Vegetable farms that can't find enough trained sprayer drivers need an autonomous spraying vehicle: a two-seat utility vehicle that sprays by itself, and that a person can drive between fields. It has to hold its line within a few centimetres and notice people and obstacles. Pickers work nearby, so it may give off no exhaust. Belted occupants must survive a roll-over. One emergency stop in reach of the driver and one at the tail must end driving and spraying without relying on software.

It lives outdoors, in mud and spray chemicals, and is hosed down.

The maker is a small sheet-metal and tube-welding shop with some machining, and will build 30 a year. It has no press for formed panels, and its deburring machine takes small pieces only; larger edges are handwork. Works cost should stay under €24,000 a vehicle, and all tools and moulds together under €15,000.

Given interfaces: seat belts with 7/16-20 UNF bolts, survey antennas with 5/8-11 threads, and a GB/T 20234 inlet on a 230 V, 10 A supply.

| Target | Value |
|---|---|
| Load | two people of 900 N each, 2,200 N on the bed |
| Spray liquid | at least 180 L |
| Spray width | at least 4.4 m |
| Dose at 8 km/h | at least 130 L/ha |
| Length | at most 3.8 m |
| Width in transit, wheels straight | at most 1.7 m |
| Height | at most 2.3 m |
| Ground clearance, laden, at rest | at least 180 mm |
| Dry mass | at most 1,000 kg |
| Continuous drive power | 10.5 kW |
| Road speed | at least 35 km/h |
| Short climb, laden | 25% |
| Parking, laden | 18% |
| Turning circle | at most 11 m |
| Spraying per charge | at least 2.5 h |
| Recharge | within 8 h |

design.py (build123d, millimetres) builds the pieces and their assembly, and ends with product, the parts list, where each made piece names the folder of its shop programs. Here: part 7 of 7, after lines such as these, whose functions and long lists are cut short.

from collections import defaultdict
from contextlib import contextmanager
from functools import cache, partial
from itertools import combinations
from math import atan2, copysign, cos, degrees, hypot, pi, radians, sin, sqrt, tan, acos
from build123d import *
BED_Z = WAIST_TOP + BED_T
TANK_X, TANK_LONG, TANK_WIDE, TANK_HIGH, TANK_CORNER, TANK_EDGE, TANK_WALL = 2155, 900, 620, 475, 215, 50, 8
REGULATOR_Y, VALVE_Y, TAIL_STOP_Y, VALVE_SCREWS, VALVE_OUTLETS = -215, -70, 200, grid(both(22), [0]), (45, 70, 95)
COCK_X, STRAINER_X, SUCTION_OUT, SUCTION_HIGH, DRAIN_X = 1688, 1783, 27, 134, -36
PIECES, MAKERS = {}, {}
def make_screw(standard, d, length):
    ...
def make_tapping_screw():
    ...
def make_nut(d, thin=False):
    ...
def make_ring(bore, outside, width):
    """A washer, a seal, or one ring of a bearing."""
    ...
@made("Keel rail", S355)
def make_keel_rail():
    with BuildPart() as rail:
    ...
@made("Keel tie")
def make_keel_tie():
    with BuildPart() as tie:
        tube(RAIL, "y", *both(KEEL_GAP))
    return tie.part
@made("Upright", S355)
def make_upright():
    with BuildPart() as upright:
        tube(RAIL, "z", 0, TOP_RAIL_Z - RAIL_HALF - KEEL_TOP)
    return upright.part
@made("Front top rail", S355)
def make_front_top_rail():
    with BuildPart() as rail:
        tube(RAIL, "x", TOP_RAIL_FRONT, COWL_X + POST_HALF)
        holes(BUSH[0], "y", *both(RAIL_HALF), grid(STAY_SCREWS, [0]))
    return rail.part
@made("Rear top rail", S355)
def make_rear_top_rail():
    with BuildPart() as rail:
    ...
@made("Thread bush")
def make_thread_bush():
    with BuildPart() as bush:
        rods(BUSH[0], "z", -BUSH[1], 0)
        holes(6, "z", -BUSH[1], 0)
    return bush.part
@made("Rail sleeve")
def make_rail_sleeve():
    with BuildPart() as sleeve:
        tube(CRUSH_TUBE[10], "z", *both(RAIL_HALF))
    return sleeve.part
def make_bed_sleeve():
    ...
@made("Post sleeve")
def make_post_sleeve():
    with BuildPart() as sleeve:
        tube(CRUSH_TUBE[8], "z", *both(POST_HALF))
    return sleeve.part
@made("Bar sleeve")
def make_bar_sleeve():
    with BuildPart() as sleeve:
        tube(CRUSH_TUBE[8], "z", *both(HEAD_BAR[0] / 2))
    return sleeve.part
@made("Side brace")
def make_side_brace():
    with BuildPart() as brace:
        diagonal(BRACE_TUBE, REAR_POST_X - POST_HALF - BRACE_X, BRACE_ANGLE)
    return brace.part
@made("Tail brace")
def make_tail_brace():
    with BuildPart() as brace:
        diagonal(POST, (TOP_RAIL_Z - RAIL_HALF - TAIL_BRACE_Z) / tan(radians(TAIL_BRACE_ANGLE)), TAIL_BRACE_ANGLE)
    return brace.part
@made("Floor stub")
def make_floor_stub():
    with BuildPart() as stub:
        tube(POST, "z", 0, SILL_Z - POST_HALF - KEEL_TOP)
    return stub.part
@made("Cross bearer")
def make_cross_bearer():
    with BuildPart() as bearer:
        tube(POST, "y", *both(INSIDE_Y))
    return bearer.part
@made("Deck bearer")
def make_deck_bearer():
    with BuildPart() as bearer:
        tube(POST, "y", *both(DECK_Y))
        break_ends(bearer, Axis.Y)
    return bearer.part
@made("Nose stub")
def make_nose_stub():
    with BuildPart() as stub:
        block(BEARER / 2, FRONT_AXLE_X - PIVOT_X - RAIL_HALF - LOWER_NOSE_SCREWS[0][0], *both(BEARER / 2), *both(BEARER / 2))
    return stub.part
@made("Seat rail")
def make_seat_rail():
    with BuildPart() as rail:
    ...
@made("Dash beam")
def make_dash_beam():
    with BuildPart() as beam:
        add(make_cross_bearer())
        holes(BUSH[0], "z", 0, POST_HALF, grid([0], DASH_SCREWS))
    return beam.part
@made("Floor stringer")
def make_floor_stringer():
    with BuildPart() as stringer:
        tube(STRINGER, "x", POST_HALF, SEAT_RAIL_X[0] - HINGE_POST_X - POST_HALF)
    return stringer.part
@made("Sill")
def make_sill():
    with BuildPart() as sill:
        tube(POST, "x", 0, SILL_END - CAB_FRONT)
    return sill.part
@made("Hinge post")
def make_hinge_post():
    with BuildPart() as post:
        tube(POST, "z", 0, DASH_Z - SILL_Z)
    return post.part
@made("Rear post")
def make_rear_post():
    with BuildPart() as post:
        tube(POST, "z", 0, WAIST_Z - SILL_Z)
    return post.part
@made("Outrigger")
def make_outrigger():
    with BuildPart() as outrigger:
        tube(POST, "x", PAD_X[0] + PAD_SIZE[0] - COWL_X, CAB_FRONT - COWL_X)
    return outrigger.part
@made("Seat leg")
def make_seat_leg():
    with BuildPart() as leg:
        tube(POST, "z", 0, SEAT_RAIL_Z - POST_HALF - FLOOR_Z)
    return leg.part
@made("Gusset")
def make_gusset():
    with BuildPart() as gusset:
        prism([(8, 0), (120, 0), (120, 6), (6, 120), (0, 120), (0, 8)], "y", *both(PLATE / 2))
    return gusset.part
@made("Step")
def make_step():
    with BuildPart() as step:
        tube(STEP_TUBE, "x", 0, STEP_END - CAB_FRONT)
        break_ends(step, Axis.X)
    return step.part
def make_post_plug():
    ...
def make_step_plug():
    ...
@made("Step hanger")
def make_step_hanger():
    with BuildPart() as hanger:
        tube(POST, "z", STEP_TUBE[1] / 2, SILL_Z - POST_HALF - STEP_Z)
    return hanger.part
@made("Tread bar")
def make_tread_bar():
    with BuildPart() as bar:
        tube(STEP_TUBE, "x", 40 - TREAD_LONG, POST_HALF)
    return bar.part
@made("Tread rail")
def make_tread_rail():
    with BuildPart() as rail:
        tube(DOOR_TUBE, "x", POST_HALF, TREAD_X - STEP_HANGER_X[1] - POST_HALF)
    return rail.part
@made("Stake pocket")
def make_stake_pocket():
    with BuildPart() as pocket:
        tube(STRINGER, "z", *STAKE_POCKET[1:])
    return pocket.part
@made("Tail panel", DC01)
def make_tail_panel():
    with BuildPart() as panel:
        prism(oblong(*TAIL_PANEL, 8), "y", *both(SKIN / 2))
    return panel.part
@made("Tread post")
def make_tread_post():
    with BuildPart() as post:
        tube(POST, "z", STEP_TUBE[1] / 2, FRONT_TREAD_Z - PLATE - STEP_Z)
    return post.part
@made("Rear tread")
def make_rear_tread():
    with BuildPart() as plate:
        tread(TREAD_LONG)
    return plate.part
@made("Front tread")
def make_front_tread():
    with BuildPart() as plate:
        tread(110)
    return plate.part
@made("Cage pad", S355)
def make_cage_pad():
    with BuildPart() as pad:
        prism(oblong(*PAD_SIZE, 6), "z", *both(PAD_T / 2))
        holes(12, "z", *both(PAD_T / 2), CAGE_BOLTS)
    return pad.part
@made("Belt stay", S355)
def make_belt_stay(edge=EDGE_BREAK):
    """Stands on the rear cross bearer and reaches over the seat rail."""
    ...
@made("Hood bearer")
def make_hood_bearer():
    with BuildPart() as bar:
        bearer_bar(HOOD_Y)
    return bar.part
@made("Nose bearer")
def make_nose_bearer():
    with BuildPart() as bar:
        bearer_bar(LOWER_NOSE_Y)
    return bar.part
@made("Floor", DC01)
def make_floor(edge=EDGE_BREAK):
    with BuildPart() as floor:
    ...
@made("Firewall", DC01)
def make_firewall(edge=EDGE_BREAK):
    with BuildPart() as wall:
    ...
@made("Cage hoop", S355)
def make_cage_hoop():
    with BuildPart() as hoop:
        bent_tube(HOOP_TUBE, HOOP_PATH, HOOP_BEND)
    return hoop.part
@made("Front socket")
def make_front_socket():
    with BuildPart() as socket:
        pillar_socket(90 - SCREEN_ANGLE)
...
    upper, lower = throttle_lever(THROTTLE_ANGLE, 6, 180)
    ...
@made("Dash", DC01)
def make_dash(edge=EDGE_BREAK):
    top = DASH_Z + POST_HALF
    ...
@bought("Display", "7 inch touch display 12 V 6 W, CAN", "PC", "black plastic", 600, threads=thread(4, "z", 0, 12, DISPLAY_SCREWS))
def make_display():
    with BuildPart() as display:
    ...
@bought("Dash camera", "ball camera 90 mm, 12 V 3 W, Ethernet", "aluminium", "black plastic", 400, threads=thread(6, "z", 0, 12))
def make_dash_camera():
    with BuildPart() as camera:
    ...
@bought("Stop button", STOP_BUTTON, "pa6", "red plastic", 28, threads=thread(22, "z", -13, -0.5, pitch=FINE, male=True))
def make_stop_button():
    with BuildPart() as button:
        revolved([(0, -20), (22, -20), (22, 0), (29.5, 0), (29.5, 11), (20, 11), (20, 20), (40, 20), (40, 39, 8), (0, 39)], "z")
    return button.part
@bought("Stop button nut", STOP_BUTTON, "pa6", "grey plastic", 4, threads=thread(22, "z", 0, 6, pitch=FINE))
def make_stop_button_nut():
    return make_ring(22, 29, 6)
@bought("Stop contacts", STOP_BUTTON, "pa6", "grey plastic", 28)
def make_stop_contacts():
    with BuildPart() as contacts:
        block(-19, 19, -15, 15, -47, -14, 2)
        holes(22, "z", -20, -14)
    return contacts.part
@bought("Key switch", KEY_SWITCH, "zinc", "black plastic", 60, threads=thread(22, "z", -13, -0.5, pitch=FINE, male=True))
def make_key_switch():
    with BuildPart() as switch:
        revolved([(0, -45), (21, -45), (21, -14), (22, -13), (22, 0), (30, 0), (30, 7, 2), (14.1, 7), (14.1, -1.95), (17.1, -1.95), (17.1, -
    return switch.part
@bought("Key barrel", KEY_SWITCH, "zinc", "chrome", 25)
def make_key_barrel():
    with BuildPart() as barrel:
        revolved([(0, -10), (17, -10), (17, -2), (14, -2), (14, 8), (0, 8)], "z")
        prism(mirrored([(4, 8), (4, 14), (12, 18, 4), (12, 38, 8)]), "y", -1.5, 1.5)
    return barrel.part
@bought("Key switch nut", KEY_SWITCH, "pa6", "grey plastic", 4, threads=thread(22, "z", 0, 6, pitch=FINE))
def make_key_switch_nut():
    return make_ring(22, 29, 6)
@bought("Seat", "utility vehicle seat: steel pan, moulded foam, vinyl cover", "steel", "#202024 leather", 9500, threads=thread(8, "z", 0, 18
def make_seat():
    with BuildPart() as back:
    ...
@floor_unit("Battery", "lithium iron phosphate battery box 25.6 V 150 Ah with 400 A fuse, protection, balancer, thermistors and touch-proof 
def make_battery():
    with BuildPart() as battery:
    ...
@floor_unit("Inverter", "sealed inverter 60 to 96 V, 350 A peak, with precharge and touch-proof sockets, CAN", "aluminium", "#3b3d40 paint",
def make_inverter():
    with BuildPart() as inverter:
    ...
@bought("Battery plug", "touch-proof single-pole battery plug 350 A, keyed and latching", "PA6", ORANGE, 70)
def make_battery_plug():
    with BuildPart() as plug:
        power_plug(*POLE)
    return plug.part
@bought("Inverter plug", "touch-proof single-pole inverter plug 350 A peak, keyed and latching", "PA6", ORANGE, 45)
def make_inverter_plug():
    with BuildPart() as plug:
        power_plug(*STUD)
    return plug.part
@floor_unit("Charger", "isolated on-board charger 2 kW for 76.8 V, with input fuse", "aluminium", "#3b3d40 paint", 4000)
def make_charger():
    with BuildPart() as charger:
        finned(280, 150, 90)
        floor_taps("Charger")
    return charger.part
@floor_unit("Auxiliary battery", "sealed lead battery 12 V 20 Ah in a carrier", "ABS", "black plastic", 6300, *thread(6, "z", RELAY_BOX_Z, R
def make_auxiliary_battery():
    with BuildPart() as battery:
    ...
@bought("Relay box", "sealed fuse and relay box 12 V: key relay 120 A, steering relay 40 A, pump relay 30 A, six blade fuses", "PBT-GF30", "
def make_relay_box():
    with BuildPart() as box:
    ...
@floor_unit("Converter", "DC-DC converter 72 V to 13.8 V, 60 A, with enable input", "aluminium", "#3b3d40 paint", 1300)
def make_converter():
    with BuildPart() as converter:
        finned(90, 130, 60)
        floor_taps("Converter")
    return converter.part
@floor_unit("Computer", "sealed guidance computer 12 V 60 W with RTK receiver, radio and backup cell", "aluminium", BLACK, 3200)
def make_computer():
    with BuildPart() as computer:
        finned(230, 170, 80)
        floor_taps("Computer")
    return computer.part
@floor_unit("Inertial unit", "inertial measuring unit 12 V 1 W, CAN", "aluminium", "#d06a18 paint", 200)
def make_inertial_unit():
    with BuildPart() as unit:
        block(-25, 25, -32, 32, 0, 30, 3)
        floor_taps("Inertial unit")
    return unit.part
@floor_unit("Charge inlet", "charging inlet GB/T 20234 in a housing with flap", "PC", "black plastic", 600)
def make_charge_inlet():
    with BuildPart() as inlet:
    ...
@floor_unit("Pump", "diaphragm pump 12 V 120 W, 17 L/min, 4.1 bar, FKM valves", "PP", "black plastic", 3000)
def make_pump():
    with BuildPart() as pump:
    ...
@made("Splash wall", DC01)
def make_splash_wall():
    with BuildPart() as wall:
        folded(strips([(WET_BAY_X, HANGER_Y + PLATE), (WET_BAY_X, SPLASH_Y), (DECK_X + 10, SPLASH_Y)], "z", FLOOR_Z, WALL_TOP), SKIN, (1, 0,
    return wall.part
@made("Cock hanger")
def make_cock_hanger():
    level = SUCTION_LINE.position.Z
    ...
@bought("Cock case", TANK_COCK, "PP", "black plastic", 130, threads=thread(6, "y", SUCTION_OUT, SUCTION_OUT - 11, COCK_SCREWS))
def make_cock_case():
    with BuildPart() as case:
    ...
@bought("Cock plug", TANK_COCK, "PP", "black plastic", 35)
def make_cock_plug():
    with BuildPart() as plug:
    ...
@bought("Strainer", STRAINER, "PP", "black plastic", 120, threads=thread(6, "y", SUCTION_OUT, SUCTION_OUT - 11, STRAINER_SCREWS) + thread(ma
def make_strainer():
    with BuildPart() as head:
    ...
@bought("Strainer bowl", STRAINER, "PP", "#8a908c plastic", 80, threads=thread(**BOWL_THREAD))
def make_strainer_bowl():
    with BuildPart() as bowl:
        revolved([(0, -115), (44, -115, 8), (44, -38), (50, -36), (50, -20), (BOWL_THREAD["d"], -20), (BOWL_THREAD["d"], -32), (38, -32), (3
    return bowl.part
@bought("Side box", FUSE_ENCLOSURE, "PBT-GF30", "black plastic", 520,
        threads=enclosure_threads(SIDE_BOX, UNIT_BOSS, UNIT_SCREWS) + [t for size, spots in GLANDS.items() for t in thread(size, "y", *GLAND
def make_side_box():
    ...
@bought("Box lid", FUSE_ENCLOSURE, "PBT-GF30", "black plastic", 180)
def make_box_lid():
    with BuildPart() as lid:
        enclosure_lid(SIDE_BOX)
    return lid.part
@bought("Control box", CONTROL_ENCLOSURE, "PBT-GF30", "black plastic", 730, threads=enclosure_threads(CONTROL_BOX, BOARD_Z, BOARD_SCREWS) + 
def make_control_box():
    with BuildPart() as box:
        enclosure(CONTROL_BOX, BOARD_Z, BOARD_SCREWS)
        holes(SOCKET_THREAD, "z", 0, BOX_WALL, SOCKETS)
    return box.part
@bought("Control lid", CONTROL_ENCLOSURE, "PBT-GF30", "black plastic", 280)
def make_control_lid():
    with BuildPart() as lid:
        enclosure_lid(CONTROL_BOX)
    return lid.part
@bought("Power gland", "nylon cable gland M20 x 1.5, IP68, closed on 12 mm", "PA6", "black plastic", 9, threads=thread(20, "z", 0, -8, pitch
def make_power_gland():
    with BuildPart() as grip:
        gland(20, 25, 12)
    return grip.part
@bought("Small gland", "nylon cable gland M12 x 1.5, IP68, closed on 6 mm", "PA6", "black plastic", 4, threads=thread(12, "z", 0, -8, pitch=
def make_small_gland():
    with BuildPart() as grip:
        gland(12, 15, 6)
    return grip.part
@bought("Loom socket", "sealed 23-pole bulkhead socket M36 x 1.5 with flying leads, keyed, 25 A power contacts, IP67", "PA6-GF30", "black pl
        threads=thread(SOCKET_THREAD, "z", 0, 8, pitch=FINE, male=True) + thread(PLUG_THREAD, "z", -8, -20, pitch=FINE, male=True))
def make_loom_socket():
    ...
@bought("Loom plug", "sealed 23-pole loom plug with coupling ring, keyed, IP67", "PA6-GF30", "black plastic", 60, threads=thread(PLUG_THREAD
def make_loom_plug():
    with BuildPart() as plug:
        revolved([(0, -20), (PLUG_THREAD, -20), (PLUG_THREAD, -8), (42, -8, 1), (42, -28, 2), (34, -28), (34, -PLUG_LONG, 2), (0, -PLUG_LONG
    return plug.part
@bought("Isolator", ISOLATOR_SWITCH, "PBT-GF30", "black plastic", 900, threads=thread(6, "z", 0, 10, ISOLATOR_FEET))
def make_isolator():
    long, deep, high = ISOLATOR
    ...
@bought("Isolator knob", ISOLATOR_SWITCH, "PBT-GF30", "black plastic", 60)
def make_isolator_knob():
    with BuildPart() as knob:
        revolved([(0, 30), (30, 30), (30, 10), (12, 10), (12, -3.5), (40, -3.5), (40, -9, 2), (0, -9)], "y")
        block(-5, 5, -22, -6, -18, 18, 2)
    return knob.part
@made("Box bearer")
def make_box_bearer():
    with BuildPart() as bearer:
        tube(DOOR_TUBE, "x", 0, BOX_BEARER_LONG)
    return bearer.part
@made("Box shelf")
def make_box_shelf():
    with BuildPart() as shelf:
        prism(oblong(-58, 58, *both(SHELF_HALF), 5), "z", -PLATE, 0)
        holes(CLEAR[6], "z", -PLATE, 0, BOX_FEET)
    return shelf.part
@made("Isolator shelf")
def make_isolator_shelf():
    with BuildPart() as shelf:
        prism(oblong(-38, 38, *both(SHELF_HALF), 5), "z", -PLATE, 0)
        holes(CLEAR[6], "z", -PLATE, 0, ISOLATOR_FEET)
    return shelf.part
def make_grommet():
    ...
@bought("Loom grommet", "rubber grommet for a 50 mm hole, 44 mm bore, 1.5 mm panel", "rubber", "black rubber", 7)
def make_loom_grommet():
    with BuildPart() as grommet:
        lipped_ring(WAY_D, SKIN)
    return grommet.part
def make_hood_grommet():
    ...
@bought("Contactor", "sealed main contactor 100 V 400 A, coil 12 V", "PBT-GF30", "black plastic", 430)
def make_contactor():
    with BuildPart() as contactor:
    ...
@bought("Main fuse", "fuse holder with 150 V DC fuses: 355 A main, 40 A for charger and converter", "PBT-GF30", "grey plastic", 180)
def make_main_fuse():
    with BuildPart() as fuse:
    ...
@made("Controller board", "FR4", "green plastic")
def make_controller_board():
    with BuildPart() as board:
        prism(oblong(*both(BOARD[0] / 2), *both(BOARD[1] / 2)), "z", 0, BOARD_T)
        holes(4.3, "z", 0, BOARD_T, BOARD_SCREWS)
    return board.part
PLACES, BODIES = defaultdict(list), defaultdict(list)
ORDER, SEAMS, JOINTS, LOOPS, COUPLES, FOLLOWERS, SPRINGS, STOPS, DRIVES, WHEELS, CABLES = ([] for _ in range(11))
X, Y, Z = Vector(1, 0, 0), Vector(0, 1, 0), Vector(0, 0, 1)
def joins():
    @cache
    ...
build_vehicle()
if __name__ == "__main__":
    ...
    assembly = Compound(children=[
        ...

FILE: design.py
        *[place * make_bumper_cap() for place in PLACES["Bumper cap"]],  # Bumper cap
        *[place * make_bumper_rib() for place in PLACES["Bumper rib"]],  # Bumper rib
        *[place * make_screw("ISO4017", 10, 70) for place in PLACES["Bolt M10x70"]],  # Bolt M10x70
        *[place * make_nut(10) for place in PLACES["Lock nut M10"]],  # Lock nut M10
        *[place * make_chin_plate() for place in PLACES["Chin plate"]],  # Chin plate
        *[place * make_hood() for place in PLACES["Hood"]],  # Hood
        *[place * make_left_hood_side() for place in PLACES["Left hood side"]],  # Left hood side
        *[place * make_right_hood_side() for place in PLACES["Right hood side"]],  # Right hood side
        *[place * make_hood_brow() for place in PLACES["Hood brow"]],  # Hood brow
        *[place * make_hood_back() for place in PLACES["Hood back"]],  # Hood back
        *[place * make_hood_ridge() for place in PLACES["Hood ridge"]],  # Hood ridge
        *[place * make_mascot_wing() for place in PLACES["Mascot wing"]],  # Mascot wing
        *[place * make_mascot_fork() for place in PLACES["Mascot fork"]],  # Mascot fork
        *[place * make_hood_grommet() for place in PLACES["Hood grommet"]],  # Hood grommet
        *[place * make_radar() for place in PLACES["Radar"]],  # Radar
        *[place * make_radar_pod() for place in PLACES["Radar pod"]],  # Radar pod
        *[place * make_tapping_screw() for place in PLACES["Tapping screw"]],  # Tapping screw
        *[place * make_nose_panel() for place in PLACES["Nose panel"]],  # Nose panel
        *[place * make_nose_stay() for place in PLACES["Nose stay"]],  # Nose stay
        *[place * make_headlamp() for place in PLACES["Headlamp"]],  # Headlamp
        *[place * make_tube_plug() for place in PLACES["Tube plug"]],  # Tube plug
        *[place * make_left_door_skin() for place in PLACES["Left door skin"]],  # Left door skin
        *[place * make_door_rail() for place in PLACES["Door rail"]],  # Door rail
        *[place * make_door_stile() for place in PLACES["Door stile"]],  # Door stile
        *[place * make_door_plate() for place in PLACES["Door plate"]],  # Door plate
        *[place * make_hinge_fixed_leaf() for place in PLACES["Hinge fixed leaf"]],  # Hinge fixed leaf
        *[place * make_hinge_moving_leaf() for place in PLACES["Hinge moving leaf"]],  # Hinge moving leaf
        *[place * make_screw("ISO7380", 6, 20) for place in PLACES["Button screw M6x20"]],  # Button screw M6x20
        *[place * make_latch_case() for place in PLACES["Latch case"]],  # Latch case
        *[place * make_latch_handle() for place in PLACES["Latch handle"]],  # Latch handle
        *[place * make_door_buffer() for place in PLACES["Door buffer"]],  # Door buffer
        *[place * make_screw("ISO7380", 6, 16) for place in PLACES["Button screw M6x16"]],  # Button screw M6x16
        *[place * make_latch_cam() for place in PLACES["Latch cam"]],  # Latch cam
        *[place * make_ring(4.3, 12, 1) for place in PLACES["Washer M4"]],  # Washer M4
        *[place * make_mirror_stem() for place in PLACES["Mirror stem"]],  # Mirror stem
        *[place * make_mirror_head() for place in PLACES["Mirror head"]],  # Mirror head
        *[place * make_left_mirror_head() for place in PLACES["Left mirror head"]],  # Left mirror head
        *[place * make_right_door_skin() for place in PLACES["Right door skin"]],  # Right door skin
        *[place * make_bed_side() for place in PLACES["Bed side"]],  # Bed side
        *[place * make_bed_end() for place in PLACES["Bed end"]],  # Bed end
        *[place * make_bed_sleeve() for place in PLACES["Bed sleeve"]],  # Bed sleeve
        *[place * make_bed_bearer() for place in PLACES["Bed bearer"]],  # Bed bearer
        *[place * make_bed_stringer() for place in PLACES["Bed stringer"]],  # Bed stringer
        *[place * make_tank_bearer() for place in PLACES["Tank bearer"]],  # Tank bearer
        *[place * make_bed_floor() for place in PLACES["Bed floor"]],  # Bed floor
        *[place * make_bed_rail_post() for place in PLACES["Bed rail post"]],  # Bed rail post
        *[place * make_bed_corner_post() for place in PLACES["Bed corner post"]],  # Bed corner post
        *[place * make_bed_side_rail() for place in PLACES["Bed side rail"]],  # Bed side rail
        *[place * make_bed_tail_rail() for place in PLACES["Bed tail rail"]],  # Bed tail rail
        *[place * make_tank_saddle() for place in PLACES["Tank saddle"]],  # Tank saddle
        *[place * make_tank_chock() for place in PLACES["Tank chock"]],  # Tank chock
        *[place * make_saddle_pad() for place in PLACES["Saddle pad"]],  # Saddle pad
        *[place * make_chock_pad() for place in PLACES["Chock pad"]],  # Chock pad
        *[place * make_tank_insert() for place in PLACES["Tank insert"]],  # Tank insert
        *[place * make_tank() for place in PLACES["Tank"]],  # Tank
        *[place * make_tank_fitting() for place in PLACES["Tank fitting"]],  # Tank fitting
        *[place * make_return_fitting() for place in PLACES["Return fitting"]],  # Return fitting
        *[place * make_tank_fitting_nut() for place in PLACES["Tank fitting nut"]],  # Tank fitting nut
        *[place * make_ring(10.5, 30, 2.5) for place in PLACES["Tank washer"]],  # Tank washer
        *[place * make_lid_ring() for place in PLACES["Lid ring"]],  # Lid ring
        *[place * make_tank_lid() for place in PLACES["Tank lid"]],  # Tank lid
        *[place * make_lid_breather() for place in PLACES["Lid breather"]],  # Lid breather
        *[place * make_tail_lamp() for place in PLACES["Tail lamp"]],  # Tail lamp
        *[place * make_screw("ISO4017", 10, 110) for place in PLACES["Bolt M10x110"]],  # Bolt M10x110
        *[place * make_boom_carrier() for place in PLACES["Boom carrier"]],  # Boom carrier
        *[place * make_boom_mast() for place in PLACES["Boom mast"]],  # Boom mast
        *[place * make_boom_foot() for place in PLACES["Boom foot"]],  # Boom foot
        *[place * make_valve_plate() for place in PLACES["Valve plate"]],  # Valve plate
        *[place * make_fold_lug() for place in PLACES["Fold lug"]],  # Fold lug
        *[place * make_pipe_stay() for place in PLACES["Pipe stay"]],  # Pipe stay
        *[place * make_middle_pipe() for place in PLACES["Middle pipe"]],  # Middle pipe
        *[place * make_hose_tail() for place in PLACES["Hose tail"]],  # Hose tail
        *[place * make_pipe_cap() for place in PLACES["Pipe cap"]],  # Pipe cap
        *[place * make_nozzle_body() for place in PLACES["Nozzle body"]],  # Nozzle body
        *[place * make_nozzle_coil() for place in PLACES["Nozzle coil"]],  # Nozzle coil
        *[place * make_nozzle_tip() for place in PLACES["Nozzle tip"]],  # Nozzle tip
        *[place * make_regulator() for place in PLACES["Regulator"]],  # Regulator
        *[place * make_gauge() for place in PLACES["Gauge"]],  # Gauge
        *[place * make_valve_case() for place in PLACES["Valve case"]],  # Valve case
        *[place * make_valve_plug() for place in PLACES["Valve plug"]],  # Valve plug
        *[place * make_screw("ISO4017", 8, 60) for place in PLACES["Bolt M8x60"]],  # Bolt M8x60
        *[place * make_spring_stop() for place in PLACES["Spring stop"]],  # Spring stop
        *[place * make_stop_pin() for place in PLACES["Stop pin"]],  # Stop pin
        *[place * make_boom_spring() for place in PLACES["Boom spring"]],  # Boom spring
        *[place * make_plunger() for place in PLACES["Plunger"]],  # Plunger
        *[place * make_cam_roller() for place in PLACES["Cam roller"]],  # Cam roller
        *[place * make_dowel(6, 24) for place in PLACES["Roller pin"]],  # Roller pin
        *[place * make_fold_block() for place in PLACES["Fold block"]],  # Fold block
        *[place * make_boom_arm() for place in PLACES["Boom arm"]],  # Boom arm
        *[place * make_fold_bush() for place in PLACES["Fold bush"]],  # Fold bush
        *[place * make_fold_pin() for place in PLACES["Fold pin"]],  # Fold pin
        *[place * make_ring(8.4, 16, 1.6) for place in PLACES["Washer M8"]],  # Washer M8
        *[place * make_rack_rail() for place in PLACES["Rack rail"]],  # Rack rail
        *[place * make_rack_bar() for place in PLACES["Rack bar"]],  # Rack bar
        *[place * make_rack_foot() for place in PLACES["Rack foot"]],  # Rack foot
        *[place * make_camera_post() for place in PLACES["Camera post"]],  # Camera post
        *[place * make_rack_plate() for place in PLACES["Rack plate"]],  # Rack plate
        *[place * make_mast_truss() for place in PLACES["Mast truss"]],  # Mast truss
        *[place * make_mast_saddle() for place in PLACES["Mast saddle"]],  # Mast saddle
        *[place * make_pedestal_half() for place in PLACES["Pedestal half"]],  # Pedestal half
        *[place * make_lidar_head() for place in PLACES["Lidar head"]],  # Lidar head
        *[place * make_grommet() for place in PLACES["Grommet"]],  # Grommet
        *[place * make_lidar() for place in PLACES["Lidar"]],  # Lidar
        *[place * make_satellite_antenna() for place in PLACES["Satellite antenna"]],  # Satellite antenna
        *[place * make_antenna_bolt() for place in PLACES["Antenna bolt"]],  # Antenna bolt
        *[place * make_weather_station() for place in PLACES["Weather station"]],  # Weather station
        *[place * make_camera() for place in PLACES["Camera"]],  # Camera
        *[place * make_radio_antenna() for place in PLACES["Radio antenna"]],  # Radio antenna
        *[place * make_pennant_staff() for place in PLACES["Pennant staff"]],  # Pennant staff
        *[place * make_pennant() for place in PLACES["Pennant"]],  # Pennant
        *[place * make_screw("ISO7380", 6, 30) for place in PLACES["Button screw M6x30"]],  # Button screw M6x30
        *[place * make_screw("ISO4017", 6, 90) for place in PLACES["Bolt M6x90"]],  # Bolt M6x90
        *[place * make_screw("ISO4017", 6, 55) for place in PLACES["Bolt M6x55"]],  # Bolt M6x55
        *[place * make_post_plug() for place in PLACES["Post plug"]],  # Post plug
        *[place * make_step_plug() for place in PLACES["Step plug"]],  # Step plug
        *[place * make_wheel() for place in PLACES["Wheel"]],  # Wheel
        *[place * make_tyre() for place in PLACES["Tyre"]],  # Tyre
        *[place * make_wheel_nut() for place in PLACES["Wheel nut"]],  # Wheel nut
    ])

    VALVE_AT, COCK_AT = PLACES["Valve plug"][0], PLACES["Cock plug"][0].position
    LEVEL_GROUND = {name: 0 for name in BODIES if name.endswith("lower arm")}
    product = {
        "name": "Autonomous spraying side-by-side",
        "yearly": 30,

        "pieces": PIECES,
        "bodies": BODIES,
        "joins": joins(),
        "joints": JOINTS,
        "stops": STOPS,
        "loops": LOOPS,
        "couples": COUPLES,
        "followers": FOLLOWERS,
        "springs": SPRINGS,
        "drives": DRIVES,
        "rolls": {"along": [-1, 0, 0], "wheels": WHEELS, "driven_by": "rear left wheel"},
        # 76.8 V rail, 350 A peak: three fused battery boxes in series, red lead, lockable isolator, 355 A fuse, contactor, both inverters; 50 mm2 with touch-proof plugs.
        # The charger and the converter hang behind the isolator on a 40 A fuse of their own. 230 V, 10 A: inlet to charger; the inlet's earth has its own stud in the floor.
        # 13.8 V rail, 60 A and 120 A peak: converter and auxiliary battery, relay box. The key switch works the key relay, which feeds every fuse and enables the converter.
        # The fuses serve the steering relay and servo (30 A), the brake booster (25 A), the controller board (20 A), the pump relay and pump (10 A) and the computer (8 A).
        # Rear motor: inverter 1, three 50 mm2 phases; front motor: inverter 2, three 16 mm2 phases under the floor. Each encoder has a screened cable to its inverter.
        # Steering servo and brake booster carry their own drivers and take commands from the CAN bus, which also links inverters, charger, battery boxes, inertial unit and board.
        # The controller board switches headlamps, work lamps, tail lamps and wiper, as the display or the computer asks; the tail cable carries its open and shut lines
        # to the boom valve and three lines to the nozzle coils; the sensor cable beside it brings back pressure and flow.
        # Both stop buttons lie in series in the feed (6 A, on a 10 A fuse of its own) of the contactor's coil, the steering and pump relays' coils, the motor brakes and the nozzle coils:
        # either one cuts traction, steering servo and spray and sets the brakes, without software. The steering wheel still turns the rack by hand.
        # Lidar, antennas, weather station, cameras, radar, display and accelerator each have one cable to the computer, which supplies them.
        "cables": CABLES,
        "order": ORDER,
        "carries": [{"on": ["Seat-1"], "newtons": 900}, {"on": ["Seat-2"], "newtons": 900}, {"on": ["Bed floor-1"], "newtons": 2200}],
        "tools": [{"on": "Tank-1", "at": [TANK_X, 0, BED_Z + TANK_HIGH / 2], "payload_kg": 220}],
        "spec": {"grams": 855000,
                 "volts": 76.8, "watts": 10500,
                 # The pump cuts out at 4.1 bar. At the working 2 bar ten tips give 9.6 L/min, 150 L/ha at 8 km/h; the rest stirs the tank.
                 "flows": [{"of": "water", "bar": 4.1, "in": list((VALVE_AT * Pos(0, -48, 0)).position), "out": list((VALVE_AT * Pos(0, VALVE_OUTLETS[1], -30)).position),
                            "open": {"boom valve": 0}, "shut": {"boom valve": 90}, "bore": 6},
                           *[{"of": "water", "bar": 0.1, "in": list(COCK_AT + Y * 58), "out": list(COCK_AT + mouth), "open": {"tank cock": angle}, "shut": {"tank cock": 90}, "bore": 12}
                             for mouth, angle in (((41, 0, 0), 0), ((DRAIN_X, 0, -41), 180))]]},
        "show": [{"move": {"front drive": 540, "rear drive": 540, **LEVEL_GROUND}, "seconds": 2, "steady": True},
                 {"move": {"front drive": 720, "rear drive": 720, "boom valve": 90, "steering": 400, "front left lower arm": 1.4}, "seconds": 1, "steady": True},
                 {"move": {"front drive": 900, "rear drive": 900, "steering": 0, **LEVEL_GROUND}, "seconds": 1, "steady": True},
                 {"move": {"brake": 25}, "seconds": 0.5},
                 {"move": {"left boom": -90, "right boom": -90}, "seconds": 1.5}],
    }
